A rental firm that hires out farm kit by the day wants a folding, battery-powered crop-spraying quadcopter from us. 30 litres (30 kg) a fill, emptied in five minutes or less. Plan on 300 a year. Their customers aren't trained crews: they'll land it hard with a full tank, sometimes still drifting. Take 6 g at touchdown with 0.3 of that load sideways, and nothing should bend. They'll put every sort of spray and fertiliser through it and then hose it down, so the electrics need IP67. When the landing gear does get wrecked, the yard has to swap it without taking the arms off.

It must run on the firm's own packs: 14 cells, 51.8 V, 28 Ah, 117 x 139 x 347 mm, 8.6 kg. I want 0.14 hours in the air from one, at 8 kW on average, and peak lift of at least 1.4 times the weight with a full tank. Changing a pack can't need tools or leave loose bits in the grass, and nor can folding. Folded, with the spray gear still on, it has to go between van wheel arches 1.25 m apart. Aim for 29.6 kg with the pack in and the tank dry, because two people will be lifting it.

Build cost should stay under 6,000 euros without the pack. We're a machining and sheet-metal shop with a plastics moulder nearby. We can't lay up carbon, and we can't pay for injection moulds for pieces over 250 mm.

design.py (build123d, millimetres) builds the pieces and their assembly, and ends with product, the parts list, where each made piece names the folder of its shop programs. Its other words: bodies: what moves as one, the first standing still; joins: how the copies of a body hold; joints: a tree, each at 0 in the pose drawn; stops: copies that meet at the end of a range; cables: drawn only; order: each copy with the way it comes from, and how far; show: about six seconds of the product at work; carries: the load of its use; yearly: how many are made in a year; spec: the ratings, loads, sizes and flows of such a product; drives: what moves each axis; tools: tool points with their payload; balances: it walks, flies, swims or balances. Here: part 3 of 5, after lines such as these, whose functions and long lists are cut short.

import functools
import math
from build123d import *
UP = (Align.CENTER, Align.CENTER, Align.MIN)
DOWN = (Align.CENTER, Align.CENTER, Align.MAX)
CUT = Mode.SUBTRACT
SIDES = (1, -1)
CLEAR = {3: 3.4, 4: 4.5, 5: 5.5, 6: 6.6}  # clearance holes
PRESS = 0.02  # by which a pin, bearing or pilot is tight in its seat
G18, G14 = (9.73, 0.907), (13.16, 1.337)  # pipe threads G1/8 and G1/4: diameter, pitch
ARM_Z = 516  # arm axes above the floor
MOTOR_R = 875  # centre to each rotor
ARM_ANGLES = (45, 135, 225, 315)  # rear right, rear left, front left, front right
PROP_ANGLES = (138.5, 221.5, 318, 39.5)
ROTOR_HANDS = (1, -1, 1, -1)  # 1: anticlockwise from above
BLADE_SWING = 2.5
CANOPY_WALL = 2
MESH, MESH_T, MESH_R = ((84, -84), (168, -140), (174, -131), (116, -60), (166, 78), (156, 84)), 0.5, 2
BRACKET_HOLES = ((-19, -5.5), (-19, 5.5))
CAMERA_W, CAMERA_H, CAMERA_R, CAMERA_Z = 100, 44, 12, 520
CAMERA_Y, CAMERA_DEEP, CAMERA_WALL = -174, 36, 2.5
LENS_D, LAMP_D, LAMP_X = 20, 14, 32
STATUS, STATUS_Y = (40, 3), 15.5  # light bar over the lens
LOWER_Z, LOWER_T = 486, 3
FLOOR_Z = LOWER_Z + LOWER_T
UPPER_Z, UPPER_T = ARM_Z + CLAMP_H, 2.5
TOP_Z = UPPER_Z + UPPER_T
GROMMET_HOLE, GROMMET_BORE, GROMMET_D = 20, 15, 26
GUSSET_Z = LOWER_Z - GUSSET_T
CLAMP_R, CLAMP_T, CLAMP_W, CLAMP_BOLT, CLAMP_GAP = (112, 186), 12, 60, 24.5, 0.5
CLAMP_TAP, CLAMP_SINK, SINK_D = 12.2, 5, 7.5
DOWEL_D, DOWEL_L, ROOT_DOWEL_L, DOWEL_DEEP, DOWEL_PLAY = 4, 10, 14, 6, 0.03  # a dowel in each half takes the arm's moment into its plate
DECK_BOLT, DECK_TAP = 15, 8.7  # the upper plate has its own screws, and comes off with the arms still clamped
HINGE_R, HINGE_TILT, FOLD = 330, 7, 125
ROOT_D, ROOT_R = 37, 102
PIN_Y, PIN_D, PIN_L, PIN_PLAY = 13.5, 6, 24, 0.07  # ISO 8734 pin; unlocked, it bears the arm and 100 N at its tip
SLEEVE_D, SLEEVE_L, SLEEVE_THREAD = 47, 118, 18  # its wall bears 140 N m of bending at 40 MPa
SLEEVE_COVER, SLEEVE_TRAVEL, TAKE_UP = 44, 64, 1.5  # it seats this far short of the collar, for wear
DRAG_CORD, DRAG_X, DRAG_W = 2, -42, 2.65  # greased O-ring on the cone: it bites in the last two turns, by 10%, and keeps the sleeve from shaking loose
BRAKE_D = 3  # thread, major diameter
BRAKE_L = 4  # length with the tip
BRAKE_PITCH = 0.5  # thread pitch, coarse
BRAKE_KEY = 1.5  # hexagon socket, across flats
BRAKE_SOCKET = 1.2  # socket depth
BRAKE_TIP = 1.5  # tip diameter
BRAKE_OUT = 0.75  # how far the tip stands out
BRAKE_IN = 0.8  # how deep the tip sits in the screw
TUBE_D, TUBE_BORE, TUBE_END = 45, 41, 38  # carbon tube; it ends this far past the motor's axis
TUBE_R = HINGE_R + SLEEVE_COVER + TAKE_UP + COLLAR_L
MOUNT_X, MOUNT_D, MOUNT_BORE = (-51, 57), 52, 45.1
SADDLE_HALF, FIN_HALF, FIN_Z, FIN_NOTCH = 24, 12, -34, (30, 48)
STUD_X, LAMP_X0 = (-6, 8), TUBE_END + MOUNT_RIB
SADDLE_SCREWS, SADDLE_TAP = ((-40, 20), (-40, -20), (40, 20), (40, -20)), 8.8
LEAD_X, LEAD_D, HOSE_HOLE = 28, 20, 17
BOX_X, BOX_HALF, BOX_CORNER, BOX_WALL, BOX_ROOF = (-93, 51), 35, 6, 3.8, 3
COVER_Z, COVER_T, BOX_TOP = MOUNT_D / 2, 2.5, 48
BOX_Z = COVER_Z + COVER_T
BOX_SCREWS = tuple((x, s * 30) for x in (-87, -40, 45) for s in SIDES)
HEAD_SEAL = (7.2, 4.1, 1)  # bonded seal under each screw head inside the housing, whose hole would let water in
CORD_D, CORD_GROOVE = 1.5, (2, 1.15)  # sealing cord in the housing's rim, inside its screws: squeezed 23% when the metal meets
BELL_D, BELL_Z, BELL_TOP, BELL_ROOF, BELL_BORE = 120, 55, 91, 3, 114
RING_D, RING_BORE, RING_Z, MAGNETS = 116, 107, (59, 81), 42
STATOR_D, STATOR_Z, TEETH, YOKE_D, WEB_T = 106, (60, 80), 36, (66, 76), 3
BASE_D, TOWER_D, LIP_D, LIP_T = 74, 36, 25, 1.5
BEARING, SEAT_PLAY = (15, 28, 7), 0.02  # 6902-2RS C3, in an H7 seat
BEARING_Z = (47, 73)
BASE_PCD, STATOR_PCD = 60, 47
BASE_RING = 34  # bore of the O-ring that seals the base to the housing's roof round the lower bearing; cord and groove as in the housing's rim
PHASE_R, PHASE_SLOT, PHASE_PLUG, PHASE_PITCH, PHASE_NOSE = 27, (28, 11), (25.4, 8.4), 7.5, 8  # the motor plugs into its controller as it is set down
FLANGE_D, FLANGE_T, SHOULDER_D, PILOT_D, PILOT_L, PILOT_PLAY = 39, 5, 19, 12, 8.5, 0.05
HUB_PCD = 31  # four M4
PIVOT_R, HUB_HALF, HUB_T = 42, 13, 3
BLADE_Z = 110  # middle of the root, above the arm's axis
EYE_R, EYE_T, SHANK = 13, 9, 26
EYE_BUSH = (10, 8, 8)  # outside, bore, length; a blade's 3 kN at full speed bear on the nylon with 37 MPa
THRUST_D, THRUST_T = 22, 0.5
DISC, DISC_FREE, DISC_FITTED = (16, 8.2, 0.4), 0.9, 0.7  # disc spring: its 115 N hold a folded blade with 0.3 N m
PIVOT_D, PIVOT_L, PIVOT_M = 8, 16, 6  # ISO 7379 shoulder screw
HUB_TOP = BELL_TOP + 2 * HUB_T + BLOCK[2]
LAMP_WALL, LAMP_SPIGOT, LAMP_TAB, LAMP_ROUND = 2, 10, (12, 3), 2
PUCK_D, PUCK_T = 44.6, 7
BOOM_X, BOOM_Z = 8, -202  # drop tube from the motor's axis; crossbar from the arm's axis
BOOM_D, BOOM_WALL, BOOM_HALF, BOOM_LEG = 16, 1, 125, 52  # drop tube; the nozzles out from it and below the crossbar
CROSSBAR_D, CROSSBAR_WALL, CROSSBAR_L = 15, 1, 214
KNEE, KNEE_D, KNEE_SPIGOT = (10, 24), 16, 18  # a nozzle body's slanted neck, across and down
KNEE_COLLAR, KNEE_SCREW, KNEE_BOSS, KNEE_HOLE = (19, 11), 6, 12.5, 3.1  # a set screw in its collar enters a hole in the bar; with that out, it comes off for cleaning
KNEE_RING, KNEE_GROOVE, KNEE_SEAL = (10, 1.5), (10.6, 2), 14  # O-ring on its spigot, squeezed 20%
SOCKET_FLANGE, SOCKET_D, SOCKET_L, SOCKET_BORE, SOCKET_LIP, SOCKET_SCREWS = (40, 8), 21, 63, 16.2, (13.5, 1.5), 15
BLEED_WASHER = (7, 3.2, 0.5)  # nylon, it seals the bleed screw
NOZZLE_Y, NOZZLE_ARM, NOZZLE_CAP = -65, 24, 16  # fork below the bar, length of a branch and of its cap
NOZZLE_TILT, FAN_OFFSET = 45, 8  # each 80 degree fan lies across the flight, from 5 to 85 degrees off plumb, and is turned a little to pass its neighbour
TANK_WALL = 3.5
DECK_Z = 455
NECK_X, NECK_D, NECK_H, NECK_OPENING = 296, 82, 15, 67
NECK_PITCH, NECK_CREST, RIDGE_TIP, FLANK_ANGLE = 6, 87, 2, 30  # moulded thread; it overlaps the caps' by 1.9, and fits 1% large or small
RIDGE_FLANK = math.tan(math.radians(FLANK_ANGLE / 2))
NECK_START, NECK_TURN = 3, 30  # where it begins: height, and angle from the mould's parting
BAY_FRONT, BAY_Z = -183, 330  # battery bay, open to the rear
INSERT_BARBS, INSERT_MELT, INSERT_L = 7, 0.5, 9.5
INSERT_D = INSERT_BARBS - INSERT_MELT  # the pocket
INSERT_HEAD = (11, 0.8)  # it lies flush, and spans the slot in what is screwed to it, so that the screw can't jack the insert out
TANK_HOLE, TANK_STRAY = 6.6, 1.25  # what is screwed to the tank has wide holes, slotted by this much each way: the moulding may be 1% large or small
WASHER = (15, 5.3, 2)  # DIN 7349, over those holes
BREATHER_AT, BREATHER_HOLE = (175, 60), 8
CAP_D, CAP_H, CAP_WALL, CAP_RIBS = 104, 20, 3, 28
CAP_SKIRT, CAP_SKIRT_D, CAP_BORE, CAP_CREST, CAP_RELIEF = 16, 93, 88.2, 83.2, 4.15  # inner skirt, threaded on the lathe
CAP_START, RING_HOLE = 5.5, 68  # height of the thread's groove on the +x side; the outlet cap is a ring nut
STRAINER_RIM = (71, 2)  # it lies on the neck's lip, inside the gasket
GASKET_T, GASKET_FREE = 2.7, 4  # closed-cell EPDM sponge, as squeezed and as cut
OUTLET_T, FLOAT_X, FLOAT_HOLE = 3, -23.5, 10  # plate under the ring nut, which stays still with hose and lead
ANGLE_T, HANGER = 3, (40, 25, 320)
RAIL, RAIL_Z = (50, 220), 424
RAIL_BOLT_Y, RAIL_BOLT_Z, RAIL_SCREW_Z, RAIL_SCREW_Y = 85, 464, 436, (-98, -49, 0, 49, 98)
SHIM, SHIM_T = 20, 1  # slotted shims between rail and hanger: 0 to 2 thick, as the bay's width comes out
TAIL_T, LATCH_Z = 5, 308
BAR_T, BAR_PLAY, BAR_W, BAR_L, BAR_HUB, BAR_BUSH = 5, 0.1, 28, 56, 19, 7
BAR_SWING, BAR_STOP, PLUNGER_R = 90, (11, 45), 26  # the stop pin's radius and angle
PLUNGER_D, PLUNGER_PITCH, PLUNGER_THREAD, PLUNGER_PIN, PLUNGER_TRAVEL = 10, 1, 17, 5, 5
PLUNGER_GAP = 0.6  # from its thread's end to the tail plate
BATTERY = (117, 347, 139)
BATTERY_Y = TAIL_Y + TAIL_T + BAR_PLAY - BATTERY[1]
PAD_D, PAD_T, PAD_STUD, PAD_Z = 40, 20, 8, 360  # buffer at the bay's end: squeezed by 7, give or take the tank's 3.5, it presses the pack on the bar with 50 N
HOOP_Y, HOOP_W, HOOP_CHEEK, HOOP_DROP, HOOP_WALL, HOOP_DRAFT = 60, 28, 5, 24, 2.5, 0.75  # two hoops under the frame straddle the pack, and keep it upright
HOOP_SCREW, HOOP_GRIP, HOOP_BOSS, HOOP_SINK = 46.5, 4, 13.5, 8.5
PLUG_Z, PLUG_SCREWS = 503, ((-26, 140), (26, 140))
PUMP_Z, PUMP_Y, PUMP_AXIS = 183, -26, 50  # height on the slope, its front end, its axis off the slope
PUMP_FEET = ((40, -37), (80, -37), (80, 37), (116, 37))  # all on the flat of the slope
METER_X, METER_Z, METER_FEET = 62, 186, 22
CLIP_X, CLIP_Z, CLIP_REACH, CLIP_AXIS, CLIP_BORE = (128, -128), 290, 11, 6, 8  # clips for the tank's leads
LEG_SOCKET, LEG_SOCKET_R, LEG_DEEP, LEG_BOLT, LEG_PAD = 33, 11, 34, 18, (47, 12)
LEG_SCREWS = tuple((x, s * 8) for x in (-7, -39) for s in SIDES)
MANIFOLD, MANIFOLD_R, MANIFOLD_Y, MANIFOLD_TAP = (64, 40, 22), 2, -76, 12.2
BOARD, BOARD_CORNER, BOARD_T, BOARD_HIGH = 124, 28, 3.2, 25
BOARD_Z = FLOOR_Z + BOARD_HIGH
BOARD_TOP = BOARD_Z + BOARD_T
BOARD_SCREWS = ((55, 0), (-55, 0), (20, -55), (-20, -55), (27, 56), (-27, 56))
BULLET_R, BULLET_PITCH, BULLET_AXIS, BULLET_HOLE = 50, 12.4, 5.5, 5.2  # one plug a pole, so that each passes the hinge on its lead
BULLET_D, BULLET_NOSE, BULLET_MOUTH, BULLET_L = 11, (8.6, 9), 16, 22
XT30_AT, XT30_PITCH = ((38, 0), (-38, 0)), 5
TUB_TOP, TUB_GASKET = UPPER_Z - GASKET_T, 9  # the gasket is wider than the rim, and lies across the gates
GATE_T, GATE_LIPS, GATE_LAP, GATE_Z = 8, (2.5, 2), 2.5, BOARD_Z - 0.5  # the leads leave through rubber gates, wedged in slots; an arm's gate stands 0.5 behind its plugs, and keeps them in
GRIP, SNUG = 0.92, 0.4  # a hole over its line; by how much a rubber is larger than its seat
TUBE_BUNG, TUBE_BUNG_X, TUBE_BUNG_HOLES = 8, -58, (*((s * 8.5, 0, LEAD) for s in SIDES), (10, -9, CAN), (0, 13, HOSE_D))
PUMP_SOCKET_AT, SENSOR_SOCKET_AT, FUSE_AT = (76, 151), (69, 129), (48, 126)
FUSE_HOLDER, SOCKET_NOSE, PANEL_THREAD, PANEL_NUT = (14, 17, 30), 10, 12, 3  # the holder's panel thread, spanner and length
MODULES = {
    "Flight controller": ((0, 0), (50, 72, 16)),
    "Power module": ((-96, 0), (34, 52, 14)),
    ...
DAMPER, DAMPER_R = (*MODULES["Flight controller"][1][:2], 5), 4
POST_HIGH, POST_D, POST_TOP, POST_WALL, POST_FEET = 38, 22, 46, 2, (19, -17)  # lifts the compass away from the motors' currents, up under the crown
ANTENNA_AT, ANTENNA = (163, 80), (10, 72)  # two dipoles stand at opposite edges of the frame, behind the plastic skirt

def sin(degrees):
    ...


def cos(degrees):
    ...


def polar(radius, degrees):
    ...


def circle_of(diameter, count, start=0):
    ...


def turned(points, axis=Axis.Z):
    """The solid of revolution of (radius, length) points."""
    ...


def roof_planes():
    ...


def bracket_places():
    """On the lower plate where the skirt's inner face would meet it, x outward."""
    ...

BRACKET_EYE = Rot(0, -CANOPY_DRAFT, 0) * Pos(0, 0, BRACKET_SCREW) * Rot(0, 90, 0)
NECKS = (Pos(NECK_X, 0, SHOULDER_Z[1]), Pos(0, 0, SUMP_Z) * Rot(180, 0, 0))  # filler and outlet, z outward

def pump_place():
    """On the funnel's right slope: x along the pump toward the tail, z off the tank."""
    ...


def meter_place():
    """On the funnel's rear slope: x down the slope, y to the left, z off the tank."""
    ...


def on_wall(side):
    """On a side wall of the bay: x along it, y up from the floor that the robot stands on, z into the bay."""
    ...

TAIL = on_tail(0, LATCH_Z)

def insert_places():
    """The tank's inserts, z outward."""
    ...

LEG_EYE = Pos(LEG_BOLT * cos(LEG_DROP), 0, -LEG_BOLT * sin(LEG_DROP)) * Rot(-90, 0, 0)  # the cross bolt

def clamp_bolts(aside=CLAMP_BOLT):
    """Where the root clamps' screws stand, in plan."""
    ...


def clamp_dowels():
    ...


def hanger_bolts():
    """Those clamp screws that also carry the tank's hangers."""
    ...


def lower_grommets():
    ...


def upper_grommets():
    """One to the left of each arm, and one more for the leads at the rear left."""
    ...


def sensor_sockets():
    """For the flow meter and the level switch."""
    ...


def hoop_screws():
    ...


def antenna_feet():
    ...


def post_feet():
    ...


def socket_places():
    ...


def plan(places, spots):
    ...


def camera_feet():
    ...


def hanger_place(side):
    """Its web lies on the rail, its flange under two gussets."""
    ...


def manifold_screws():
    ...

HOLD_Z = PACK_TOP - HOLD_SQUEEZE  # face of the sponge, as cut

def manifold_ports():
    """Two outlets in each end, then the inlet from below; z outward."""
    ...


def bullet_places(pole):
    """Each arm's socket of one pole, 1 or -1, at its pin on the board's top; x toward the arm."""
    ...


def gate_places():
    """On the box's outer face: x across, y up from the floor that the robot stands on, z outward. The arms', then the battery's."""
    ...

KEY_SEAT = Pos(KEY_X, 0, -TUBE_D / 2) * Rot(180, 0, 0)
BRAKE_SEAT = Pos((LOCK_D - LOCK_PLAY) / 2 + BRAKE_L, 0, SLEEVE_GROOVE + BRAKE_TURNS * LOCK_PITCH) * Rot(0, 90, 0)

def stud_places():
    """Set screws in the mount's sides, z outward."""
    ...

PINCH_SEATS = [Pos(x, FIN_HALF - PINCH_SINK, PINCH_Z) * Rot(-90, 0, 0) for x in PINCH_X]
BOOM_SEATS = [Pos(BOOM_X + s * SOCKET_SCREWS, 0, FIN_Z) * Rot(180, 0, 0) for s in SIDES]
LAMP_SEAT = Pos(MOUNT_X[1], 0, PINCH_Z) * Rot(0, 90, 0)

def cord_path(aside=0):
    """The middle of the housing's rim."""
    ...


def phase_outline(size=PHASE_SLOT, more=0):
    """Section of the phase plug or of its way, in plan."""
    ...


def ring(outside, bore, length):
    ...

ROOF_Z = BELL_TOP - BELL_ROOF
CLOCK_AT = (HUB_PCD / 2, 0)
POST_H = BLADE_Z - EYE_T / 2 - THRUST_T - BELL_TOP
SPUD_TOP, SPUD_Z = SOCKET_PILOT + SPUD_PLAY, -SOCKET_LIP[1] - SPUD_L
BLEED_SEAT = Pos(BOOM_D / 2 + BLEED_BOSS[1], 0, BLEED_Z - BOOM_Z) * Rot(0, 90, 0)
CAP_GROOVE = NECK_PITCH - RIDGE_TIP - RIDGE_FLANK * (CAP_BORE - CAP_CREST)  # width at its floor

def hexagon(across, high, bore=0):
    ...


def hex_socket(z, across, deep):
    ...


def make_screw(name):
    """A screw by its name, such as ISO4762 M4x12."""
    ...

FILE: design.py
def make_lock_nut():
    with BuildPart() as nut:
        with BuildSketch():
            RegularPolygon(3.5, 6, major_radius=False)
        extrude(amount=3.2)
        Cylinder(3.2, 5, align=UP)
        Hole(2)
    return nut.part


def make_clinch_nut():
    return turned([(2.5, -0.9), (3.2, -0.9), (3.2, 0), (4.35, 0), (4.35, 2), (2.5, 2)])


def make_tank_insert():
    """Drawn at the size of its pocket: the barbs, which stand 0.25 into the melted wall all round, are left out"""
    r, (head, thick) = INSERT_D / 2, INSERT_HEAD
    return turned([(2.5, 0), (head / 2, 0), (head / 2, -thick), (r, -thick), (r, -INSERT_L), (2.5, -INSERT_L)])


def make_heat_insert():
    return turned([(1.5, 0), (2, 0), (2, -6), (1.5, -6)])


def make_dowel(d, length):
    r, lead = d / 2, min(0.4, d / 10)
    return turned([(0, 0), (r - lead, 0), (r, lead), (r, length - lead), (r - lead, length), (0, length)])


def make_hinge_pin():
    return make_dowel(PIN_D, PIN_L)


def o_ring(bore, cord):
    with BuildPart() as rubber:
        Torus((bore + cord) / 2, cord / 2)
    return rubber.part


def make_sleeve_ring():
    return o_ring(ROOT_D, DRAG_CORD)


def make_nozzle_ring():
    return o_ring(*KNEE_RING)


def make_base_ring():
    return o_ring(BASE_RING, CORD_D)


def make_housing_cord():
    path = cord_path()
    with BuildPart() as cord:
        with BuildSketch(Plane(path @ 0, z_dir=path % 0)):
            Circle(CORD_D / 2)
        sweep(path=path)
    return cord.part


def make_brake_screw():
    up = (Align.CENTER, Align.CENTER, Align.MIN)
    with BuildPart() as screw:
        with Locations((0, 0, BRAKE_OUT)):
            Cylinder(BRAKE_D / 2, BRAKE_L - BRAKE_OUT, align=up)
        chamfer(screw.edges().filter_by(GeomType.CIRCLE), 0.6 * BRAKE_PITCH)
        with Locations((0, 0, BRAKE_OUT)):
            Cylinder(BRAKE_TIP / 2, BRAKE_IN, align=up, mode=Mode.SUBTRACT)
        with BuildSketch(Plane.XY.offset(BRAKE_L)):
            RegularPolygon(BRAKE_KEY / 2, 6, major_radius=False)
        extrude(amount=-BRAKE_SOCKET, mode=Mode.SUBTRACT)
    return screw.part


def make_brake_tip():
    with BuildPart() as tip:
        Cylinder(BRAKE_TIP / 2, BRAKE_OUT + BRAKE_IN, align=(Align.CENTER, Align.CENTER, Align.MIN))
        chamfer(tip.edges().sort_by(Axis.Z)[0], 0.08 * BRAKE_TIP)
    return tip.part


def make_tank_washer():
    return ring(*WASHER)


def make_rail_shim():
    """Its slot opens toward +x."""
    with BuildPart() as shim:
        with BuildSketch():
            RectangleRounded(SHIM, SHIM, 2)
            with Locations((SHIM / 2, 0)):
                SlotCenterToCenter(SHIM, CLEAR[5], mode=CUT)
        extrude(amount=SHIM_T)
    return shim.part


def make_panel_socket(size):
    """Its flange bears on the plate's underside at z = 0, on its own seal; z is outward."""
    coupling, panel, spanner, _ = size
    with BuildPart() as socket:
        Cylinder(panel / 2, PANEL_THREAD, align=DOWN)
        add(hexagon(spanner, PANEL_NUT))
        Cylinder(coupling / 2 + 1.5, SOCKET_NOSE, align=UP)
        with Locations((0, 0, PANEL_NUT)):
            Cylinder(coupling / 2, SOCKET_NOSE, align=UP, mode=CUT)
    return socket.part

def make_cable_plug(size):
    """Screwed home in its socket; the keyed contacts are left out"""
    r, end = size[0] / 2, SOCKET_NOSE + size[3]
    return turned([(0, PANEL_NUT), (r - 0.5, PANEL_NUT), (r, PANEL_NUT + 0.5), (r, SOCKET_NOSE + 1), (r + 1.4, SOCKET_NOSE + 1), (r + 1.4, SOCKET_NOSE + 10), (r + 0.5, SOCKET_NOSE + 10), (r + 0.5, end - 8), (r - 1.5, end), (0, end)])


def make_fuse_holder():
    panel, spanner, length = FUSE_HOLDER
    with BuildPart() as holder:
        Cylinder(panel / 2, PANEL_THREAD, align=DOWN)
        Cylinder(panel / 2 - 1.5, length, align=DOWN)
        Cylinder(spanner / 2, PANEL_NUT, align=UP)
        Cylinder(panel / 2, SOCKET_NOSE, align=UP)  # its screw cap
    return holder.part


def make_panel_nut(panel, spanner):
    return hexagon(spanner, PANEL_NUT, panel)


def make_latch_sleeve():
    return ring(BAR_BUSH, 5.2, BAR_T + 2 * BAR_PLAY)


def make_plunger_body():
    r = PLUNGER_D / 2
    with BuildPart() as body:
        add(turned([(0, 0), (r, 0), (r, 0.6 - PLUNGER_THREAD), (r - 0.6, -PLUNGER_THREAD), (0, -PLUNGER_THREAD)]))
        add(hexagon(13, 6))
        Hole(PLUNGER_PIN / 2 + 0.03)
    return body.part


def make_plunger():
    r, tip = PLUNGER_PIN / 2, -PLUNGER_THREAD - PLUNGER_TRAVEL
    with BuildPart() as plunger:
        with BuildSketch(Plane.XZ):
            with BuildLine():
                Polyline((0, 26.3), (0, tip), (r - 0.4, tip), (r, tip + 0.4), (r, 6.3), (6.5, 6.3))
                Spline((6.5, 6.3), (6.7, 12), (10.5, 19.3), (7, 24.8), (0, 26.3))
            make_face()
        revolve(axis=Axis.Z)
    return plunger.part


def make_plunger_nut():
    return hexagon(16, 5, PLUNGER_D)


def make_pivot_screw():
    r, nose, top = PIVOT_D / 2 - 0.02, PIVOT_M / 2, PIVOT_L + 5.5
    with BuildPart() as screw:
        add(turned([(0, -11), (nose - 0.6, -11), (nose, -10.4), (nose, -2.6), (2.29, -2.6), (2.29, 0), (r, 0), (r, PIVOT_L), (6.5, PIVOT_L), (6.5, top - 0.5), (6, top), (0, top)]))
        add(hex_socket(top, 4, 3.3), mode=CUT)
    return screw.part


def make_blade_bush():
    return ring(EYE_BUSH[0], EYE_BUSH[1] + 0.03, EYE_BUSH[2])


def make_disc_spring():
    """Drawn at its free height."""
    outside, bore, thick = DISC
    return turned([(outside / 2, 0), (outside / 2, thick), (bore / 2, DISC_FREE), (bore / 2, DISC_FREE - thick)])


def make_thrust_washer():
    return ring(THRUST_D, PIVOT_D + 0.1, THRUST_T)


def make_bleed_washer():
    return ring(*BLEED_WASHER)


def make_head_seal():
    return ring(*HEAD_SEAL)


def make_shaft_washer():
    return ring(18, 6.4, 1.6)


def make_bearing_outer():
    return ring(BEARING[1], 19.4, BEARING[2])


def make_bearing_inner():
    return ring(19.2, BEARING[0], BEARING[2])


def grommet(plate):
    r, hole, bore = GROMMET_D / 2, GROMMET_HOLE / 2, GROMMET_BORE / 2
    return turned([(bore, 2), (r - 0.6, 2), (r, 1.4), (r, 0), (hole, 0), (hole, -plate), (hole + 0.7, -plate), (hole - 0.5, -plate - 2), (bore, -plate - 2)])


def make_lower_grommet():
    return grommet(LOWER_T)


def make_upper_grommet():
    return grommet(UPPER_T)


BUSH_Z = BOX_TOP - BOX_ROOF - 1  # underside of the lead bush's flange
PLUG_FLANGE_Z, PLUG_TOP = BUSH_Z - 1.5, BELL_Z + WEB_T
BUSH_LEAD = 0.5  # lead-in of the bush in its slot, and of the plug in the bush


def make_lead_bush():
    """Squeezed round the phase plug, it seals it in the housing's roof and the motor's base."""
    with BuildPart() as bush:
        extrude(Plane.XY.offset(BUSH_Z) * phase_outline(more=3), BOX_TOP - BOX_ROOF - BUSH_Z)
        extrude(Plane.XY.offset(BUSH_Z) * phase_outline(more=SNUG), BELL_Z - BUSH_Z)
        chamfer(bush.edges().group_by(Axis.Z)[-1], BUSH_LEAD)
        extrude(Plane.XY.offset(BUSH_Z) * phase_outline(PHASE_PLUG), BELL_Z - BUSH_Z, mode=CUT)
    return bush.part


def make_phase_plug():
    """It lies across the arm, which keys it; its nose has a lead-in."""
    with BuildPart() as plug:
        extrude(Plane.XY.offset(PLUG_FLANGE_Z - PHASE_NOSE) * phase_outline(PHASE_PLUG, 2 * PRESS), PLUG_TOP - PLUG_FLANGE_Z + PHASE_NOSE)
        chamfer(plug.edges().group_by(Axis.Z)[0], 1)
        chamfer(plug.edges().group_by(Axis.Z)[-1], BUSH_LEAD)
        extrude(Plane.XY.offset(PLUG_FLANGE_Z) * phase_outline(more=3), BUSH_Z - PLUG_FLANGE_Z)
    return plug.part


def make_arm_tube():
    """Along x from its inner end, as it is bought: cut and drilled."""
    motor = MOTOR_R - TUBE_R
    with BuildPart() as tube:
        with BuildSketch(Plane.YZ):
            Circle(TUBE_D / 2)
            Circle(TUBE_BORE / 2, mode=CUT)
        extrude(amount=motor + TUBE_END)
        with Locations(*[(motor + x, 0, 0) for x in STUD_X]):
            Cylinder(1.55, 2 * TUBE_D, rotation=(90, 0, 0), mode=CUT)
        with Locations((motor + BOOM_X, 0, 0)):
            Cylinder(HOSE_HOLE / 2, TUBE_D, align=DOWN, mode=CUT)
        with BuildSketch():
            with Locations((motor + TUBE_END, 0)):
                SlotCenterToCenter(2 * (TUBE_END - LEAD_X), LEAD_D)
        extrude(amount=TUBE_D, mode=CUT)
        with Locations(Pos(HINGE_R - TUBE_R, 0, 0) * Rot(HINGE_TILT, 0, 0) * KEY_SEAT):
            Cylinder(1.55, 8, mode=CUT)
    return tube.part


def stator_teeth():
    with BuildSketch(mode=Mode.PRIVATE) as stack:
        Circle(STATOR_D / 2)
        Circle(STATOR_D / 2 - 1.5, mode=CUT)
        with PolarLocations(STATOR_D / 2, TEETH, 180 / TEETH):
            Rectangle(5, 2, mode=CUT)
        with PolarLocations((STATOR_D + YOKE_D[1]) / 4 - 1, TEETH):
            Rectangle((STATOR_D - YOKE_D[1]) / 2, 3.6)
        Circle(YOKE_D[1] / 2)
        Circle(YOKE_D[0] / 2, mode=CUT)
    return stack.sketch


def make_stator():
    z0, z1 = STATOR_Z
    with BuildPart() as stator:
        extrude(Plane.XY.offset(z0) * stator_teeth(), z1 - z0)
        with BuildSketch(Plane.XY.offset(z0)):
            with PolarLocations((TOWER_D + YOKE_D[0]) / 4 + 0.5, 6, 30):
                Rectangle((YOKE_D[0] - TOWER_D) / 2, 2.5)
        extrude(amount=z1 - z0)
        bore = TOWER_D / 2 + 0.03
        add(turned([(bore, BELL_Z), (27.5, BELL_Z), (27.5, BELL_Z + WEB_T), (bore + 2, BELL_Z + WEB_T), (bore + 2, z1), (bore, z1)]))
        with Locations((0, 0, BELL_Z)):
            with Locations(*circle_of(STATOR_PCD, 3)):
                Cylinder(CLEAR[3] / 2, WEB_T, align=UP, mode=CUT)
        extrude(Plane.XY.offset(BELL_Z) * phase_outline(), WEB_T, mode=CUT)
    return stator.part


TERMINAL_Z = STATOR_Z[1] + 0.6


def make_winding():
    z0, z1 = STATOR_Z
    start, end = YOKE_D[1] / 2 + 0.5, STATOR_D / 2 - 2
    with BuildPart() as coil:
        with BuildSketch(Plane.YZ.offset(start)):
            with Locations((0, (z0 + z1) / 2)):
                SlotOverall(z1 - z0 + 6, 6.4, rotation=90)
                Rectangle(3.6, z1 - z0, mode=CUT)
        extrude(amount=end - start)
    with BuildPart() as winding:
        with PolarLocations(0, TEETH):
            add(coil.part)
        with BuildSketch(Plane.XY.offset(TERMINAL_Z)):
            Circle(start + 2)
            Circle(start - 4, mode=CUT)
            with Locations((-PHASE_R - 2, 0)):
                Rectangle(12, 3 * PHASE_PITCH)  # where the three leads end
        extrude(amount=2)
    return winding.part


def make_magnet_ring():
    with BuildPart() as rotor:
        with BuildSketch(Plane.XY.offset(RING_Z[0])):
            Circle(RING_D / 2 - 0.02)
            Circle(RING_BORE / 2, mode=CUT)
            with PolarLocations(RING_BORE / 2, MAGNETS):
                Rectangle(5, 1.4, mode=CUT)
        extrude(amount=RING_Z[1] - RING_Z[0])
    return rotor.part


ESC_Z = (BOX_Z + 2.5, BOX_Z + 12.5)


def make_speed_controller():
    with BuildPart() as esc:
        with BuildSketch(Plane.XY.offset(ESC_Z[0])):
            with Locations((-21, 0)):
                RectangleRounded(128, 48, 4)
            with Locations(*SADDLE_SCREWS):
                Circle(5, mode=CUT)  # a key's way to the cover's screws
        extrude(amount=ESC_Z[1] - ESC_Z[0])
        extrude(Plane.XY.offset(ESC_Z[1]) * phase_outline(PHASE_PLUG, 0.2), -PHASE_NOSE, mode=CUT)  # the motor's socket
        with Locations((-35, 0, BOX_Z)):
            Box(96, 30, ESC_Z[0] - BOX_Z, align=UP)  # heat spreader
    return esc.part


def make_lamp_module():
    with BuildPart() as puck:
        Cylinder(PUCK_D / 2, PUCK_T, align=UP)
        with Locations((0, 0, PUCK_T)), PolarLocations(11, 6):
            Cylinder(2.5, 3, align=UP)
        with Locations((0, 0, 3)):
            with Locations((0, MOUNT_D / 2, 0), (0, -MOUNT_D / 2, 0)):
                Cylinder(1.6, 8, rotation=(90, 0, 0), mode=CUT)
        with Locations((-8, -4, 0)):
            Box(5, 8, 2, align=DOWN)  # keyed socket
    return puck.part


def branch_places():
    """The two mouths of a nozzle body, z outward; the body's origin is under its valve."""
    return [Pos(0, 0, NOZZLE_Y + BOOM_LEG) * Rot(0, 180 - s * NOZZLE_TILT, 0) * Pos(0, 0, NOZZLE_ARM) for s in SIDES]


KNEE_END = Pos(CROSSBAR_L / 2 - BOOM_HALF, 0, BOOM_LEG) * Rot(0, -90, 0)  # where the bar butts on a nozzle body, z into the bar
KNEE_SEAT = KNEE_END * Pos(0, KNEE_BOSS, KNEE_SCREW) * Rot(-90, 0, 0)


def make_nozzle_body():
    fork, butt = NOZZLE_Y + BOOM_LEG, CROSSBAR_L / 2 - BOOM_HALF
    knee = [(-KNEE[0], 0, BOOM_LEG), (0, 0, BOOM_LEG - KNEE[1])]
    with BuildPart() as body:
        add(turned([(0, 21), (9, 21), (10, 18), (10, 15), (13, 15), (13, -3), (9, -6), (9, fork - 4), (0, fork - 7)]))
        with Locations((0, 0, 6)):
            Cylinder(9, 36, rotation=(0, 90, 0))  # anti-drip valve and its knob
        with Locations(*branch_places()):
            Cylinder(7, NOZZLE_ARM, align=DOWN)
            Cylinder(6, 9, align=UP)
        with Locations(KNEE_END * Pos(0, 0, -2)):
            Cylinder(KNEE_COLLAR[0] / 2, KNEE_COLLAR[1] + 2, align=UP)
        with Locations(KNEE_SEAT):
            Cylinder(3.5, KNEE_BOSS, align=DOWN)
            Cylinder(1.5, KNEE_BOSS - CROSSBAR_D / 2 + 0.5, align=DOWN, mode=CUT)  # M3
        spigot, floor, (g0, g1) = CROSSBAR_D / 2 - CROSSBAR_WALL - 0.15, KNEE_GROOVE[0] / 2, (KNEE_SEAL + s * KNEE_GROOVE[1] / 2 for s in (-1, 1))
        with Locations(KNEE_END):
            Cylinder(CROSSBAR_D / 2 + 0.15, KNEE_COLLAR[1], align=UP, mode=CUT)
            add(turned([(0, 0), (spigot, 0), (spigot, g0), (floor, g0), (floor, g1), (spigot, g1), (spigot, KNEE_SPIGOT - 0.6), (spigot - 0.6, KNEE_SPIGOT), (0, KNEE_SPIGOT)]))
        for r, x, z, mode in ((KNEE_D / 2, butt, 20, Mode.ADD), (3, butt - KNEE_SPIGOT, fork - 2, CUT)):
            with BuildLine() as path:
                FilletPolyline((x, 0, BOOM_LEG), *knee, (0, 0, z), radius=9)
            with BuildSketch(Plane.YZ.offset(x)):
                with Locations((0, BOOM_LEG)):
                    Circle(r)
            sweep(path=path.wire(), mode=mode)
        with Locations(*[at * Pos(0, 0, 9) for at in branch_places()]):
            Cylinder(2.5, NOZZLE_ARM + 9, align=DOWN, mode=CUT)
    return body.part


def make_nozzle_cap():
    with BuildPart() as nut:
        with BuildSketch():
            Circle(11)
            SlotOverall(37, 8)
        extrude(amount=NOZZLE_CAP - 3)
        Cone(11, 8, NOZZLE_CAP, align=UP)
        Cylinder(6, 11, align=UP, mode=CUT)
        Hole(4)
    return nut.part


def make_nozzle_tip():
    with BuildPart() as tip:
        add(turned([(2, 9), (5.9, 9), (5.9, 11), (3.95, 11), (3.95, NOZZLE_CAP + 2), (2.5, NOZZLE_CAP + 3.5), (0.4, NOZZLE_CAP + 3.5), (0.4, NOZZLE_CAP), (2, NOZZLE_CAP - 1)]))
        with Locations((0, 0, NOZZLE_CAP + 3.5)):
            Box(9, 1, 3, rotation=(0, 0, FAN_OFFSET), mode=CUT)  # the fan opens along this slit, across the flight
    return tip.part


def make_push_in_fitting():
    with BuildPart() as fitting:
        add(turned([(3, -6), (G18[0] / 2 - 0.5, -6), (G18[0] / 2, -5.5), (G18[0] / 2, 0), (6.9, 0), (6.9, 18.5), (5, 18.5), (5, 19.6), (6, 19.6), (6, 21), (4.1, 21), (4.1, 2.5), (3, 2.5)]))
        with BuildSketch():
            RegularPolygon(7, 6, major_radius=False)
            Circle(6, mode=CUT)
        extrude(amount=5)
    return fitting.part


ELBOW, ELBOW_THREAD = (14, 28), 10  # height of the port's axis, its reach
SUCTION, PUSH_IN = (10.2, 17), (8.2, 16)  # bore and depth of the push-in ports for 10 x 8 and 8 x 6 hose
COCK_D, COCK_Z, COCK_BORE = 11, (8, 21), 7  # the cock's plug


def cock_ways():
    """In from the tank along z, and out along x."""
    high, reach = ELBOW
    with BuildPart(mode=Mode.PRIVATE) as ways:
        with Locations((0, 0, high + COCK_BORE / 2 + 0.2)):
            Cylinder(COCK_BORE / 2 + 0.1, 3 * high, align=DOWN)
        with Locations(Pos(0, 0, high) * Rot(0, 90, 0)):
            Cylinder(COCK_BORE / 2 - 0.2, reach, align=UP)
    return ways.part


def make_outlet_elbow():
    high, reach = ELBOW
    with BuildPart() as elbow:
        Cylinder(G14[0] / 2, ELBOW_THREAD, align=DOWN)
        add(hexagon(17, 4))
        Cylinder(8, COCK_Z[1], align=UP)
        with Locations(Pos(0, 0, high) * Rot(0, 90, 0)):
            Cylinder(6.8, reach, align=UP)
        with Locations(Pos(reach, 0, high) * Rot(0, 90, 0)):
            Cylinder(SUCTION[0] / 2, SUCTION[1], align=DOWN, mode=CUT)
        with Locations((0, 0, COCK_Z[0])):
            Cylinder(COCK_D / 2 + 0.03, COCK_Z[1], align=UP, mode=CUT)
        add(cock_ways(), mode=CUT)
    return elbow.part


def make_outlet_cock():
    """The elbow's plug and lever, drawn open."""
    low, high = COCK_Z
    with BuildPart() as cock:
        with Locations((0, 0, low)):
            Cylinder(COCK_D / 2, high - low + 1, align=UP)
        with BuildSketch(Plane.XY.offset(high + 0.1)):
            Circle(8)
            with Locations((9, 0)):
                SlotOverall(26, 5)
        extrude(amount=5)
        add(cock_ways(), mode=CUT)
    return cock.part


def make_outlet_filter():
    with BuildPart() as cage:
        add(turned([(G14[0] / 2, 0), (13, 0), (13, 30), (0, 30), (0, 28.5), (11.5, 28.5), (11.5, 7), (G14[0] / 2, 7)]))
        with Locations((0, 0, 17)), PolarLocations(12, 10):
            Box(4, 3.5, 19, mode=CUT)
    return cage.part


def make_level_switch():
    """Its flange bears on the outlet plate's inside at z = 0."""
    r = FLOAT_HOLE / 2
    return turned([(0, -11), (r, -11), (r, 0), (8.5, 0), (8.5, 4), (3.5, 4), (3.5, 14), (9.5, 14), (9.5, 32), (3.5, 32), (3.5, 40), (6, 40), (6, 42), (0, 42)])


def make_switch_nut():
    return hexagon(14, 5, FLOAT_HOLE)


def make_breather():
    """A duckbill that lets air in and bleeds it out only slowly, drawn open; z = 0 is the deck's outer face."""
    r, w = BREATHER_HOLE / 2, TANK_WALL
    return turned([(2, 1.5), (r + 2, 1.5), (r + 2, 0), (r, 0), (r, -w), (r + 0.7, -w), (r - 0.5, -w - 2), (2.4, -w - 8), (2, -w - 8)])


def make_battery_pad():
    r = PAD_D / 2
    return turned([(0, -PAD_STUD), (2, -PAD_STUD), (2.5, 0.5 - PAD_STUD), (2.5, 0), (r, 0), (r, PAD_T - 1), (r - 1, PAD_T), (0, PAD_T)])


def make_strainer():
    r, (rim, thick) = NECK_OPENING / 2 - 0.8, STRAINER_RIM
    with BuildPart() as basket:
        add(turned([(r - 2, thick), (rim / 2, thick), (rim / 2, 0), (r, 0), (r - 6, -70), (0, -70), (0, -68.5), (r - 7.5, -68.5)]))
        with Locations((0, 0, -20), (0, 0, -50)), PolarLocations(r - 3, 8):
            Box(14, 18, 24, mode=CUT)
    return basket.part


PUMP_PIPE, PUMP_INLET, PUMP_OUTLET = (33, PUMP_AXIS - 6), (-6, 5), 68  # the ports' line, and the mouths of inlet and outlet


def make_pump():
    """x from its front end, z off the tank."""
    with BuildPart() as pump:
        with Locations((0, 0, PUMP_AXIS)):
            add(turned([(0, 0), (13, 0), (18, 5), (18, 16), (0, 16)], Axis.X))
            add(turned([(0, 56), (27, 56), (27, 136), (24, 140), (0, 140)], Axis.X))
        with BuildSketch(Plane.YZ.offset(16)):
            with Locations((0, PUMP_AXIS)):
                RectangleRounded(56, 56, 12)
        extrude(amount=40)
        with BuildSketch():
            for (x0, y), (x1, _) in (PUMP_FEET[:2], PUMP_FEET[2:]):
                with Locations(((x0 + x1) / 2, y / 3)):
                    RectangleRounded(x1 - x0 + 14, 4 * abs(y) / 3 + 14, 6)
            with Locations(*PUMP_FEET):
                Circle(TANK_HOLE / 2, mode=CUT)
        extrude(amount=3)
        with Locations((88, 0, 0)):
            Box(56, 22, PUMP_AXIS - 24, align=UP)
        (y, z), (x, tip) = PUMP_PIPE, PUMP_INLET
        with Locations((0, y, z)):
            add(turned([(0, x - 8), (7, x - 8), (7, PUMP_OUTLET), (0, PUMP_OUTLET)], Axis.X))
        with Locations(Pos(x, y, z) * Rot(90, 0, 0)):
            Cylinder(6.8, y - tip, align=UP)
            Cylinder(3.4, y - tip, align=UP, mode=CUT)
        with Locations(Pos(x, tip, z) * Rot(90, 0, 0)):
            Cylinder(SUCTION[0] / 2, SUCTION[1], align=DOWN, mode=CUT)
        with Locations((0, y, z)):
            add(turned([(0, x - 3), (2.8, x - 3), (2.8, PUMP_OUTLET - PUSH_IN[1]), (PUSH_IN[0] / 2, PUMP_OUTLET - PUSH_IN[1]), (PUSH_IN[0] / 2, PUMP_OUTLET), (0, PUMP_OUTLET)], Axis.X), mode=CUT)
        with Locations((0, 0, PUMP_AXIS)):
            add(turned([(0, 42), (12, 42), (12, 54), (4.05, 54), (4.05, 70), (16, 70), (16, 122), (4.05, 122), (4.05, 140), (0, 140)], Axis.X), mode=CUT)
    return pump.part


def make_pump_rotor():
    with BuildPart() as rotor:
        with Locations((0, 0, PUMP_AXIS)):
            add(turned([(0, 44), (4, 44), (4, 70.1), (15.5, 70.1), (15.5, 121.9), (4, 121.9), (4, 139), (0, 139)], Axis.X))
        with Locations((48, 0, PUMP_AXIS + 2)):
            Cylinder(9, 8, rotation=(0, 90, 0))  # eccentric that works the diaphragm
    return rotor.part


METER_AXIS, METER_PORT = 13, 36


def make_flow_meter():
    with BuildPart() as meter:
        with BuildSketch():
            SlotCenterToCenter(2 * METER_FEET, 14)
            with Locations((METER_FEET, 0), (-METER_FEET, 0)):
                Circle(TANK_HOLE / 2, mode=CUT)
        extrude(amount=3)
        Cylinder(16, 25, align=UP)
        with Locations((0, 0, METER_AXIS)):
            Cylinder(7, 2 * METER_PORT, rotation=(90, 0, 0))
            Cylinder(3, 2 * METER_PORT, rotation=(90, 0, 0), mode=CUT)
            with Locations((0, METER_PORT, 0), (0, -METER_PORT, 0)):
                Cylinder(PUSH_IN[0] / 2, 2 * PUSH_IN[1], rotation=(90, 0, 0), mode=CUT)
    return meter.part


def make_cable_clip():
    with BuildPart() as clip:
        with Locations((-6, 0, 0)):
            Box(CLIP_REACH + 6, 12, 3, align=(Align.MIN, Align.CENTER, Align.MIN))
        Cylinder(CLEAR[5] / 2, 10, mode=CUT)
        with Locations((CLIP_REACH, 0, CLIP_AXIS)):
            Cylinder(CLIP_BORE / 2 + 1.2, 12, rotation=(90, 0, 0))
            Cylinder(CLIP_BORE / 2, 12, rotation=(90, 0, 0), mode=CUT)
    return clip.part


def make_battery():
    w, l, h = BATTERY
    with BuildPart() as pack:
        Box(w, l, h, align=(Align.CENTER, Align.MIN, Align.MIN))
        fillet(pack.edges(), 8)
        with BuildSketch(Plane.XY.offset(70)):
            with Locations((0, l)):
                RectangleRounded(96, 60, 12)
                RectangleRounded(80, 44, 5, mode=CUT)
        extrude(amount=14)  # handle
    return pack.part


def make_battery_socket():
    """On the lower plate, y from the craft's centre; the plug comes from +y."""
    high = PLUG_Z - FLOOR_Z
    with BuildPart() as socket:
        with Locations((0, PLUG_SCREWS[0][1], 0)):
            Box(62, 16, 9, align=UP)
        with BuildSketch(Plane.XZ.offset(-128)):
            with Locations((0, high)):
                RectangleRounded(42, 22, 7)
        extrude(amount=-40)
        with BuildSketch(Plane.XZ.offset(-168)):
            with Locations((0, high)):
                RectangleRounded(36, 16, 5)
        extrude(amount=12, mode=CUT)
        with Locations(*PLUG_SCREWS):
            Cylinder(2, 9, align=UP, mode=CUT)
    return socket.part


def make_battery_plug():
    with BuildPart() as plug:
        for y, deep, size in ((156, 12, (36 + PRESS, 16 + PRESS, 5)), (168, 28, (42, 22, 7))):
            with BuildSketch(Plane.XZ.offset(-y)):
                with Locations((0, PLUG_Z - FLOOR_Z)):
                    RectangleRounded(*size)
            extrude(amount=-deep)
    return plug.part


def xt_section(w, h):
    """The keyed outline of an XT plug."""
    with BuildSketch(mode=Mode.PRIVATE) as section:
        Rectangle(w, h)
        chamfer(section.vertices().group_by(Axis.X)[-1], 0.3 * h)
    return section.sketch


def bullet_nose(pole, male):
    """On plus the plug has the nose, on minus the socket, so that the poles can't be swapped."""
    d, length = BULLET_NOSE
    return Pos(BULLET_MOUTH - pole * length / 2, 0, BULLET_AXIS) * Rot(0, 90, 0) * Cylinder((d + PRESS * male) / 2, length, mode=Mode.PRIVATE)


def make_bullet_socket(pole):
    with BuildPart() as socket:
        with Locations((-BULLET_D / 2, 0, 0)):
            Box(BULLET_MOUTH + BULLET_D / 2, BULLET_D, BULLET_D, align=(Align.MIN, Align.CENTER, Align.MIN))
        fillet(socket.edges().filter_by(Axis.X).group_by(Axis.Z)[-1], 4)
        Cylinder(BULLET_HOLE / 2 - 0.1, BOARD_T + 1, align=DOWN)
        add(bullet_nose(pole, pole < 0), mode=Mode.ADD if pole < 0 else CUT)
    return socket.part


def make_bullet_plug(pole):
    with BuildPart() as plug:
        with BuildSketch(Plane.YZ.offset(BULLET_MOUTH)):
            with Locations((0, BULLET_AXIS)):
                Circle(BULLET_D / 2 - 0.2)
        extrude(amount=BULLET_L)
        add(bullet_nose(pole, pole > 0), mode=Mode.ADD if pole > 0 else CUT)
    return plug.part


def make_xt30_socket():
    with BuildPart() as socket:
        extrude(Rot(0, 0, 90) * xt_section(10.4, 5.4), 8)
        extrude(Pos(0, 0, 3) * Rot(0, 0, 90) * xt_section(8.8, 3.8), 5, mode=CUT)
        with Locations((0, XT30_PITCH / 2), (0, -XT30_PITCH / 2)):
            Cylinder(1.25, BOARD_T + 1, align=DOWN)
    return socket.part


def make_xt30_plug():
    with BuildPart() as plug:
        extrude(Pos(0, 0, 3) * Rot(0, 0, 90) * xt_section(8.8 + PRESS, 3.8 + PRESS), 5)
        extrude(Pos(0, 0, 8) * Rot(0, 0, 90) * xt_section(10.4, 5.4), 4)
    return plug.part


def make_module(name):
    """A sealed case with a row of keyed sockets at each end."""
    w, l, h = MODULES[name][1]
    with BuildPart() as module:
        with BuildSketch():
            RectangleRounded(w, l, 4 if w != l else w / 2 - 4)
        extrude(amount=h)
        chamfer(module.edges().group_by(Axis.Z)[-1], 1.5)
        if w != l:
            with Locations((0, 0, h / 2)), GridLocations(11, l, int(w // 12), 2):
                Box(8, 3, 5)
    return module.part


def make_camera_module():
    with BuildPart() as camera:
        add(turned([(0, -0.5), (5, -1), (6.5, -1.5), (6.5, 1), (LENS_D / 2, 1), (LENS_D / 2, -10), (0, -10)]))
        with Locations((0, 0, -10)):
            Box(28, 28, 18, align=DOWN)
    return camera.part


def make_status_lamp():
    with BuildPart() as lamp:
        with BuildSketch():
            SlotOverall(*STATUS)
        extrude(amount=-CAMERA_WALL)
        with Locations((0, 0, -CAMERA_WALL)):
            Box(STATUS[0] + 4, STATUS[1] + 2, 5, align=DOWN)
    return lamp.part


def make_antenna():
    r, high = ANTENNA[0] / 2, ANTENNA[1]
    with BuildPart() as antenna:
        add(turned([(0, 0), (r, 0), (r, 16), (r - 1, 18), (r - 1.5, high - 2), (r - 3, high), (0, high)]))
        Cylinder(2, 7, align=UP, mode=CUT)  # M4
    return antenna.part


def make_head_lamp():
    return turned([(0, 1.5), (3, 1.1), (5.5, 0), (LAMP_D / 2, 0), (LAMP_D / 2, -10), (9, -10), (9, -26), (0, -26)])


# Where each copy stands. What belongs to the arms is listed arm by arm.


def screwed_down(place, rise):
    """A cap at that height on its neck, turned until the threads' flanks bear."""
    play = CAP_GROOVE - RIDGE_TIP + RIDGE_FLANK * (CAP_BORE - NECK_CREST) - 0.04
    return place * Pos(0, 0, rise) * FLIP * Rot(0, 0, 360 * (NECK_START + CAP_START + play / 2 - rise) / NECK_PITCH + NECK_TURN)


FLIP = Rot(180, 0, 0)
ARMS = [Pos(0, 0, ARM_Z) * Rot(0, 0, a) for a in ARM_ANGLES]
HINGES = [arm * Pos(HINGE_R, 0, 0) * Rot(HINGE_TILT, 0, 0) for arm in ARMS]
PODS = [arm * Pos(MOTOR_R, 0, 0) for arm in ARMS]
ROTORS = [pod * Rot(0, 0, p - a) for pod, p, a in zip(PODS, PROP_ANGLES, ARM_ANGLES)]
BOOMS = [pod * Pos(BOOM_X, 0, BOOM_Z) * Rot(0, 0, (0 if cos(a) > 0 else 180) - a) for pod, a in zip(PODS, ARM_ANGLES)]  # x outward, across the flight
PIVOTS = [[rotor * Rot(0, 0, k) * Pos(PIVOT_R, 0, 0) for k in (0, 180)] for rotor in ROTORS]
SWINGS = [[math.copysign(BLADE_SWING, sin(a - p - k)) for k in (0, 180)] for a, p in zip(ARM_ANGLES, PROP_ANGLES)]
BLADES = [[at * Pos(0, 0, BLADE_Z) * Rot(0, 0, swing) for at, swing in zip(*pair)] for pair in zip(PIVOTS, SWINGS)]
NOZZLES = [boom * Rot(0, 0, turn) * Pos(BOOM_HALF, 0, -BOOM_LEG) for boom in BOOMS for turn in (0, 180)]
CLAMPS = [arm * Pos(r, 0, 0) for arm in ARMS for r in CLAMP_R]
CAMERA = Pos(0, CAMERA_Y, CAMERA_Z) * Rot(90, 0, 0)
CAP_RISE = NECK_H + GASKET_T + CAP_WALL
FILLER, OUTLET = screwed_down(NECKS[0], CAP_RISE), screwed_down(NECKS[1], CAP_RISE + OUTLET_T)
SPOUT = NECKS[1] * Pos(0, 0, CAP_RISE) * Rot(0, 0, 20)
SUMP = SPOUT * FLIP  # the outlet plate
LATCH = TAIL * Pos(0, 0, TAIL_T)
PLUNGER = LATCH * Pos(0, -PLUNGER_R, PLUNGER_GAP + PLUNGER_THREAD)
BLOCK_AT = LATCH * Pos(0, MANIFOLD_Y, 0)  # the manifold
HANGERS = [hanger_place(s) for s in SIDES]
POST = Pos(*MODULES["Satellite receiver"][0], TOP_Z)
ON_BOARD = Pos(0, 0, BOARD_TOP)
SLEEVES = [hinge * Pos(SLEEVE_COVER - SLEEVE_L, 0, 0) * Rot(0, 90, 0) for hinge in HINGES]
GATES = [at * Pos(0, GATE_Z, -GATE_LIPS[0] - GATE_T) for at in gate_places()]
INSERTS = insert_places()
BOTH = [Rot(0, 0, turn) for turn in (0, 180)]


def each(frames, *places):
    return [frame * at for frame in frames for at in places]


def lifted(spots, z, turn=Location()):
    return [Pos(x, y, z) * turn for x, y in spots]


def from_below(spots, z=LOWER_Z):
    return lifted(spots, z, FLIP)


PLACES = {
    "Lower plate": [Pos(0, 0, LOWER_Z)],
    "Upper plate": [Pos(0, 0, UPPER_Z)],
    "Lower clamp": each(CLAMPS, Plane((CLAMP_T / 2, 0, 0), (0, 1, 0), (-1, 0, 0)).location),
    "Upper clamp": each(CLAMPS, Plane((-CLAMP_T / 2, 0, 0), (0, 1, 0), (1, 0, 0)).location),
    "Leg gusset": [Rot(0, 0, a) * (Pos(0, 0, LOWER_Z) * FLIP if k % 2 else Pos(0, 0, GUSSET_Z)) for k, a in enumerate(ARM_ANGLES)],
    "Lower clamp screw": from_below([p for p in clamp_bolts() if p not in hanger_bolts()], GUSSET_Z),
    "Upper clamp screw": lifted(clamp_bolts(), UPPER_Z - CLAMP_SINK),
    "Deck screw": lifted(clamp_bolts(DECK_BOLT), TOP_Z),
    "Root dowel": lifted(clamp_dowels()[0::2], LOWER_Z),
    "Frame dowel": lifted(clamp_dowels()[1::2], LOWER_Z) + lifted(clamp_dowels(), TOP_Z - DOWEL_L),
    "Lower grommet": lifted(lower_grommets(), FLOOR_Z),
    "Upper grommet": lifted(upper_grommets(), TOP_Z),
    "Canopy": [Location()],
    "Vent mesh": [roof_planes()["right"].offset(-CANOPY_WALL).location, roof_planes()["left"].offset(-CANOPY_WALL - MESH_T).location * FLIP],
    "Canopy bracket": bracket_places(),
    "Bracket screw": from_below(plan(bracket_places(), BRACKET_HOLES)),
    "Canopy screw": each(bracket_places(), BRACKET_EYE * Pos(0, 0, CANOPY_WALL)),
    "Camera case": [CAMERA],
    "Camera module": [CAMERA],
    "Head lamp": [CAMERA * Pos(s * LAMP_X, 0, 0) for s in SIDES],
    "Status lamp": [CAMERA * Pos(0, STATUS_Y, 0)],
    "Camera insert": from_below(camera_feet(), FLOOR_Z),
    "Camera screw": from_below(camera_feet()),
    "Manifold": [BLOCK_AT],
    "Push-in fitting": each([BLOCK_AT], *manifold_ports()),
    "Manifold screw": each([TAIL], *from_below(manifold_screws(), 0)),
    "Power box": [Location()],
    "Box insert": from_below(BOARD_SCREWS, FLOOR_Z) + lifted(BOARD_SCREWS, BOARD_Z),
    "Box gasket": [Pos(0, 0, TUB_TOP)],
    "Arm gate": GATES[:4],
    "Feed gate": GATES[4:],
    "Box screw": from_below(BOARD_SCREWS),
    "Pump socket": from_below([PUMP_SOCKET_AT]),
    "Pump socket nut": lifted([PUMP_SOCKET_AT], FLOOR_Z),
    "Pump plug": from_below([PUMP_SOCKET_AT]),
    "Sensor socket": from_below(sensor_sockets()),
    "Sensor socket nut": lifted(sensor_sockets(), FLOOR_Z),
    "Sensor plug": from_below(sensor_sockets()),
    "Fuse holder": from_below([FUSE_AT]),
    "Fuse holder nut": lifted([FUSE_AT], FLOOR_Z),
    "Distribution board": [Pos(0, 0, BOARD_Z)],

    "Board screw": lifted(BOARD_SCREWS, BOARD_TOP),
    **{f"{lead} {half}": each([ON_BOARD], *bullet_places(pole)) for lead, pole in (("Arm", 1), ("Return", -1)) for half in ("socket", "plug")},
    "Small socket": lifted(XT30_AT, BOARD_TOP),
    "Small plug": lifted(XT30_AT, BOARD_TOP),
    "Damping pad": [Pos(0, 0, TOP_Z)],
    **{name: [Pos(*at, TOP_Z + {"Flight controller": DAMPER[2], "Satellite receiver": POST_HIGH}.get(name, 0))] for name, (at, _) in MODULES.items()},
    "Receiver post": [POST],
    "Post insert": from_below(post_feet(), TOP_Z),
    "Post screw": from_below(post_feet(), UPPER_Z),
    "Antenna": lifted(antenna_feet(), FLOOR_Z),
    "Antenna screw": from_below(antenna_feet()),
    "Battery socket": [Pos(0, 0, FLOOR_Z)],
    "Battery socket screw": from_below(PLUG_SCREWS),
    "Battery plug": [Pos(0, 0, FLOOR_Z)],
    "Battery": [Pos(0, BATTERY_Y, BAY_Z)],
    "Battery pad": INSERTS["pad"],
    "Battery hoop": [Pos(0, s * HOOP_Y, 0) for s in SIDES],
    "Hoop pad": [Pos(0, s * HOOP_Y, HOLD_Z) for s in SIDES],
    "Hoop screw": from_below(hoop_screws(), LOWER_Z - HOOP_GRIP),
    "Tail plate": [TAIL],
    "Tail washer": each(INSERTS["tail"], Pos(0, 0, TAIL_T)),
    "Tail screw": each(INSERTS["tail"], Pos(0, 0, TAIL_T + WASHER[2])),
    "Latch stop": [TAIL * Pos(*polar(*BAR_STOP), 0)],
    "Latch sleeve": [LATCH],
    "Battery bar": [LATCH * Pos(0, 0, BAR_PLAY)],
    "Latch screw": [LATCH * Pos(0, 0, BAR_T + 2 * BAR_PLAY)],
    "Plunger body": [PLUNGER],
    "Plunger": [PLUNGER],
    "Plunger nut": [LATCH * Pos(0, -PLUNGER_R, BAR_PLAY + BAR_T)],
    "Tank hanger": HANGERS[:1],
    "Left tank hanger": HANGERS[1:],
    "Hanger screw": from_below(hanger_bolts(), GUSSET_Z - ANGLE_T),
    "Clinch nut": each(map(on_wall, SIDES), *[Pos(s * RAIL_BOLT_Y, RAIL_BOLT_Z, 2 * ANGLE_T + SHIM_T) for s in SIDES]),
    "Rail shim": each(map(on_wall, SIDES), *[Pos(s * RAIL_BOLT_Y, RAIL_BOLT_Z, ANGLE_T) * Rot(0, 0, 90 + s * 90) for s in SIDES]),
    "Tank rail": each(map(on_wall, SIDES), Pos(0, RAIL_Z, 0)),
    "Rail bolt": each(map(on_wall, SIDES), *[Pos(s * RAIL_BOLT_Y, RAIL_BOLT_Z, 0) * FLIP for s in SIDES]),
    "Tank": [Location()],
    "Tank insert": sum(INSERTS.values(), []),
    "Tank washer": each(INSERTS["rail"] + INSERTS["pump"], Pos(0, 0, 3)),
    "Tank screw": each(INSERTS["rail"] + INSERTS["pump"], Pos(0, 0, 3 + WASHER[2])),
    "Foot screw": each(INSERTS["meter"] + INSERTS["clip"], Pos(0, 0, 3)),
    "Filler cap": [FILLER],
    "Outlet cap": [OUTLET],
    "Outlet plate": [SUMP],
    "Cap gasket": [FILLER * Pos(0, 0, CAP_WALL)],
    "Outlet gasket": [SUMP * Pos(0, 0, OUTLET_T)],
    "Breather": [Pos(*BREATHER_AT, DECK_Z)],
    "Strainer": [NECKS[0] * Pos(0, 0, NECK_H)],
    "Outlet elbow": [SPOUT],
    "Outlet cock": [SPOUT],
    "Outlet filter": [SUMP * Pos(0, 0, OUTLET_T)],
    "Level switch": [SUMP * Pos(FLOAT_X, 0, OUTLET_T)],
    "Switch nut": [SPOUT * Pos(FLOAT_X, 0, 0)],
    "Pump": [pump_place()],
    "Pump rotor": [pump_place()],
    "Flow meter": [meter_place()],
    "Cable clip": INSERTS["clip"],
    "Skid": BOTH,
    "Leg socket": socket_places(),
    "Leg bolt": each(socket_places(), LEG_EYE * Pos(0, 0, LEG_SOCKET / 2)),
    "Leg nut": each(socket_places(), LEG_EYE * FLIP * Pos(0, 0, LEG_SOCKET / 2)),
    "Leg socket screw": lifted(plan(socket_places(), LEG_SCREWS), FLOOR_Z),
    "Arm root": HINGES,
    "Arm knuckle": HINGES,
    "Hinge pin": each(HINGES, Pos(0, PIN_Y, -PIN_L / 2)),
    "Sleeve ring": each(HINGES, Pos(DRAG_X, 0, 0) * Rot(0, 90, 0)),
    "Lock sleeve": SLEEVES,
    "Sleeve brake": each(SLEEVES, BRAKE_SEAT * Pos(0, 0, -BRAKE_L)),
    "Brake tip": each(SLEEVES, BRAKE_SEAT * Pos(0, 0, -BRAKE_L)),
    "Root bung": each(ARMS, Plane.YZ.offset(ROOT_R).location),
    "Tube bung": each(PODS, Plane((TUBE_BUNG_X, 0, 0), (0, -1, 0), (-1, 0, 0)).location),
    "Lead gland": each(PODS, Pos(LEAD_X, 0, BOX_Z) * FLIP),
    "Arm tube": each(ARMS, Pos(TUBE_R, 0, 0)),
    "Tube key": each(HINGES, KEY_SEAT * Pos(0, 0, -0.1)),
    "Motor clamp": PODS,
    "Pinch screw": each(PODS, *PINCH_SEATS),
    "Clamp stud": each(PODS, *[at * Pos(0, 0, -0.1) for at in stud_places()[:4]]),
    "Lamp module": each(PODS, Pos(LAMP_X0, 0, 0) * Rot(0, 90, 0)),
    "Lamp stud": each(PODS, *stud_places()[4:]),
    "Lamp lens": each(PODS, Pos(MOUNT_X[1], 0, 0) * Rot(0, 90, 0)),
    "Lens screw": each(PODS, LAMP_SEAT * Pos(0, 0, LAMP_TAB[1])),
    "ESC cover": each(PODS, Pos(0, 0, COVER_Z)),
    "Head seal": each(PODS, *lifted(SADDLE_SCREWS, BOX_Z), *from_below(circle_of(BASE_PCD, 4, 45), BOX_TOP - BOX_ROOF)),  # an arm's first four lie on the cover, the others under the roof
    "Cover screw": each(PODS, *lifted(SADDLE_SCREWS, BOX_Z + HEAD_SEAL[2])),
    "Speed controller": PODS,
    "ESC housing": PODS,
    "Housing cord": each(PODS, Pos(0, 0, BOX_Z + CORD_GROOVE[1] - CORD_D / 2)),
    "Housing screw": each(PODS, *from_below(BOX_SCREWS, COVER_Z)),
    "Motor base": PODS,
    "Base ring": each(PODS, Pos(0, 0, BOX_TOP + CORD_GROOVE[1] - CORD_D / 2)),
    "Lead bush": PODS,
    "Phase plug": PODS,
    "Motor screw": each(PODS, *from_below(circle_of(BASE_PCD, 4, 45), BOX_TOP - BOX_ROOF - HEAD_SEAL[2])),
    "Bearing outer ring": each(PODS, *[Pos(0, 0, z) for z in BEARING_Z]),
    "Bearing inner ring": each(PODS, *[Pos(0, 0, z) for z in BEARING_Z]),
    "Outer spacer": each(PODS, Pos(0, 0, BEARING_Z[0] + BEARING[2])),
    "Inner spacer": each(PODS, Pos(0, 0, BEARING_Z[0] + BEARING[2])),
    "Stator": PODS,
    "Winding": PODS,
    "Stator screw": each(PODS, *lifted(circle_of(STATOR_PCD, 3), BELL_Z + WEB_T)),
    "Motor shaft": ROTORS,
    "Shaft washer": each(ROTORS, Pos(0, 0, BEARING_Z[0]) * FLIP),
    "Shaft screw": each(ROTORS, Pos(0, 0, BEARING_Z[0] - 1.6) * FLIP),
    "Hub dowel": each(ROTORS, Pos(*CLOCK_AT, ROOF_Z - FLANGE_T)),
    "Motor bell": ROTORS,
    "Magnet ring": ROTORS,
    "Hub yoke": each(ROTORS, Pos(0, 0, BELL_TOP)),
    "Hub block": each(ROTORS, Pos(0, 0, BELL_TOP + HUB_T)),
    "Hub plate": each(ROTORS, Pos(0, 0, HUB_TOP - HUB_T)),
    "Hub screw": each(ROTORS, *lifted(circle_of(HUB_PCD, 4, 45), HUB_TOP)),
    "Thrust washer": each(sum(PIVOTS, []), Pos(0, 0, BELL_TOP + POST_H), Pos(0, 0, BLADE_Z + EYE_T / 2)),
    "Disc spring": each(sum(PIVOTS, []), Pos(0, 0, BLADE_Z + EYE_T / 2 + THRUST_T)),
    "Blade bush": each(sum(BLADES, []), Pos(0, 0, -EYE_BUSH[2] / 2)),
    "Pivot screw": each(sum(PIVOTS, []), Pos(0, 0, HUB_TOP - PIVOT_L)),
    "Blade CCW": sum([pair for pair, hand in zip(BLADES, ROTOR_HANDS) if hand > 0], []),
    "Blade CW": sum([pair for pair, hand in zip(BLADES, ROTOR_HANDS) if hand < 0], []),
    "Boom socket": each(PODS, Pos(BOOM_X, 0, FIN_Z)),
    "Boom spud": each(PODS, Pos(BOOM_X, 0, FIN_Z)),
    "Boom fitting": each(PODS, Pos(BOOM_X, 0, FIN_Z + SPUD_TOP)),
    "Boom screw": each(PODS, *[at * Pos(0, 0, SOCKET_FLANGE[1]) for at in BOOM_SEATS]),
    "Drop tube": BOOMS,
    "Bleed boss": each(BOOMS, BLEED_SEAT),
    "Bleed washer": each(BOOMS, BLEED_SEAT),
    "Bleed screw": each(BOOMS, BLEED_SEAT * Pos(0, 0, BLEED_WASHER[2])),
    "Crossbar": BOOMS,
    "Nozzle body": NOZZLES,
    "Nozzle ring": each(NOZZLES, KNEE_END * Pos(0, 0, KNEE_SEAL)),
    "Nozzle screw": each(NOZZLES, KNEE_SEAT * Pos(0, 0, -0.1)),
    "Nozzle cap": each(NOZZLES, *branch_places()),
    "Nozzle tip": each(NOZZLES, *branch_places()),
}

# Screws, the pivot screws too, go in with medium thread locker. Those that hold plastic have a nylon patch instead; the bleed screws go in dry.
SCREWS = {
    "Lower clamp screw": "ISO7380 M4x20",
    "Upper clamp screw": "ISO4762 M4x30",
    "Deck screw": "ISO7380 M4x10",
    "Hanger screw": "ISO7380 M4x25",
    "Bracket screw": "ISO7380 M3x6",
    "Canopy screw": "ISO7380 M3x6",
    "Camera screw": "ISO7380 M3x8",
    "Manifold screw": "ISO7380 M4x16",
    "Post screw": "ISO7380 M3x8",
    "Antenna screw": "ISO7380 M4x8",
    "Box screw": "ISO7380 M3x8",
    "Hoop screw": "ISO7380 M4x8",
    "Board screw": "ISO7380 M3x8",
    "Battery socket screw": "ISO7380 M4x12",
    "Rail bolt": "ISO4762 M5x10",
    "Tank screw": "ISO7380 M5x14",
    "Foot screw": "ISO7380 M5x10",
    "Tail screw": "ISO7380 M5x14",
    "Latch screw": "ISO7380 M5x10",
    "Leg bolt": "ISO7380 M4x40",
    "Leg socket screw": "ISO4017 M4x20",  # a spanner reaches it under the arm, so a skid comes off by itself
    "Tube key": "ISO4026 M3x5",
    "Pinch screw": "ISO4762 M4x20",
    "Clamp stud": "ISO4026 M3x6",
    "Lamp stud": "ISO4026 M3x4",
    "Lens screw": "ISO7380 M3x8",
    "Cover screw": "ISO7380 M4x10",
    "Housing screw": "ISO7380 M4x10",
    "Motor screw": "ISO7380 M4x10",
    "Stator screw": "ISO4762 M3x8",
    "Shaft screw": "ISO7380 M6x10",
    "Hub screw": "ISO7380 M4x35",
    "Boom screw": "ISO4762 M4x16",
    "Bleed screw": "ISO4762 M3x4",
    "Nozzle screw": "ISO4026 M3x6",
}


def placed(name, piece=None):
    piece = piece or make_screw(SCREWS[name])
    return [place * piece for place in PLACES[name]]
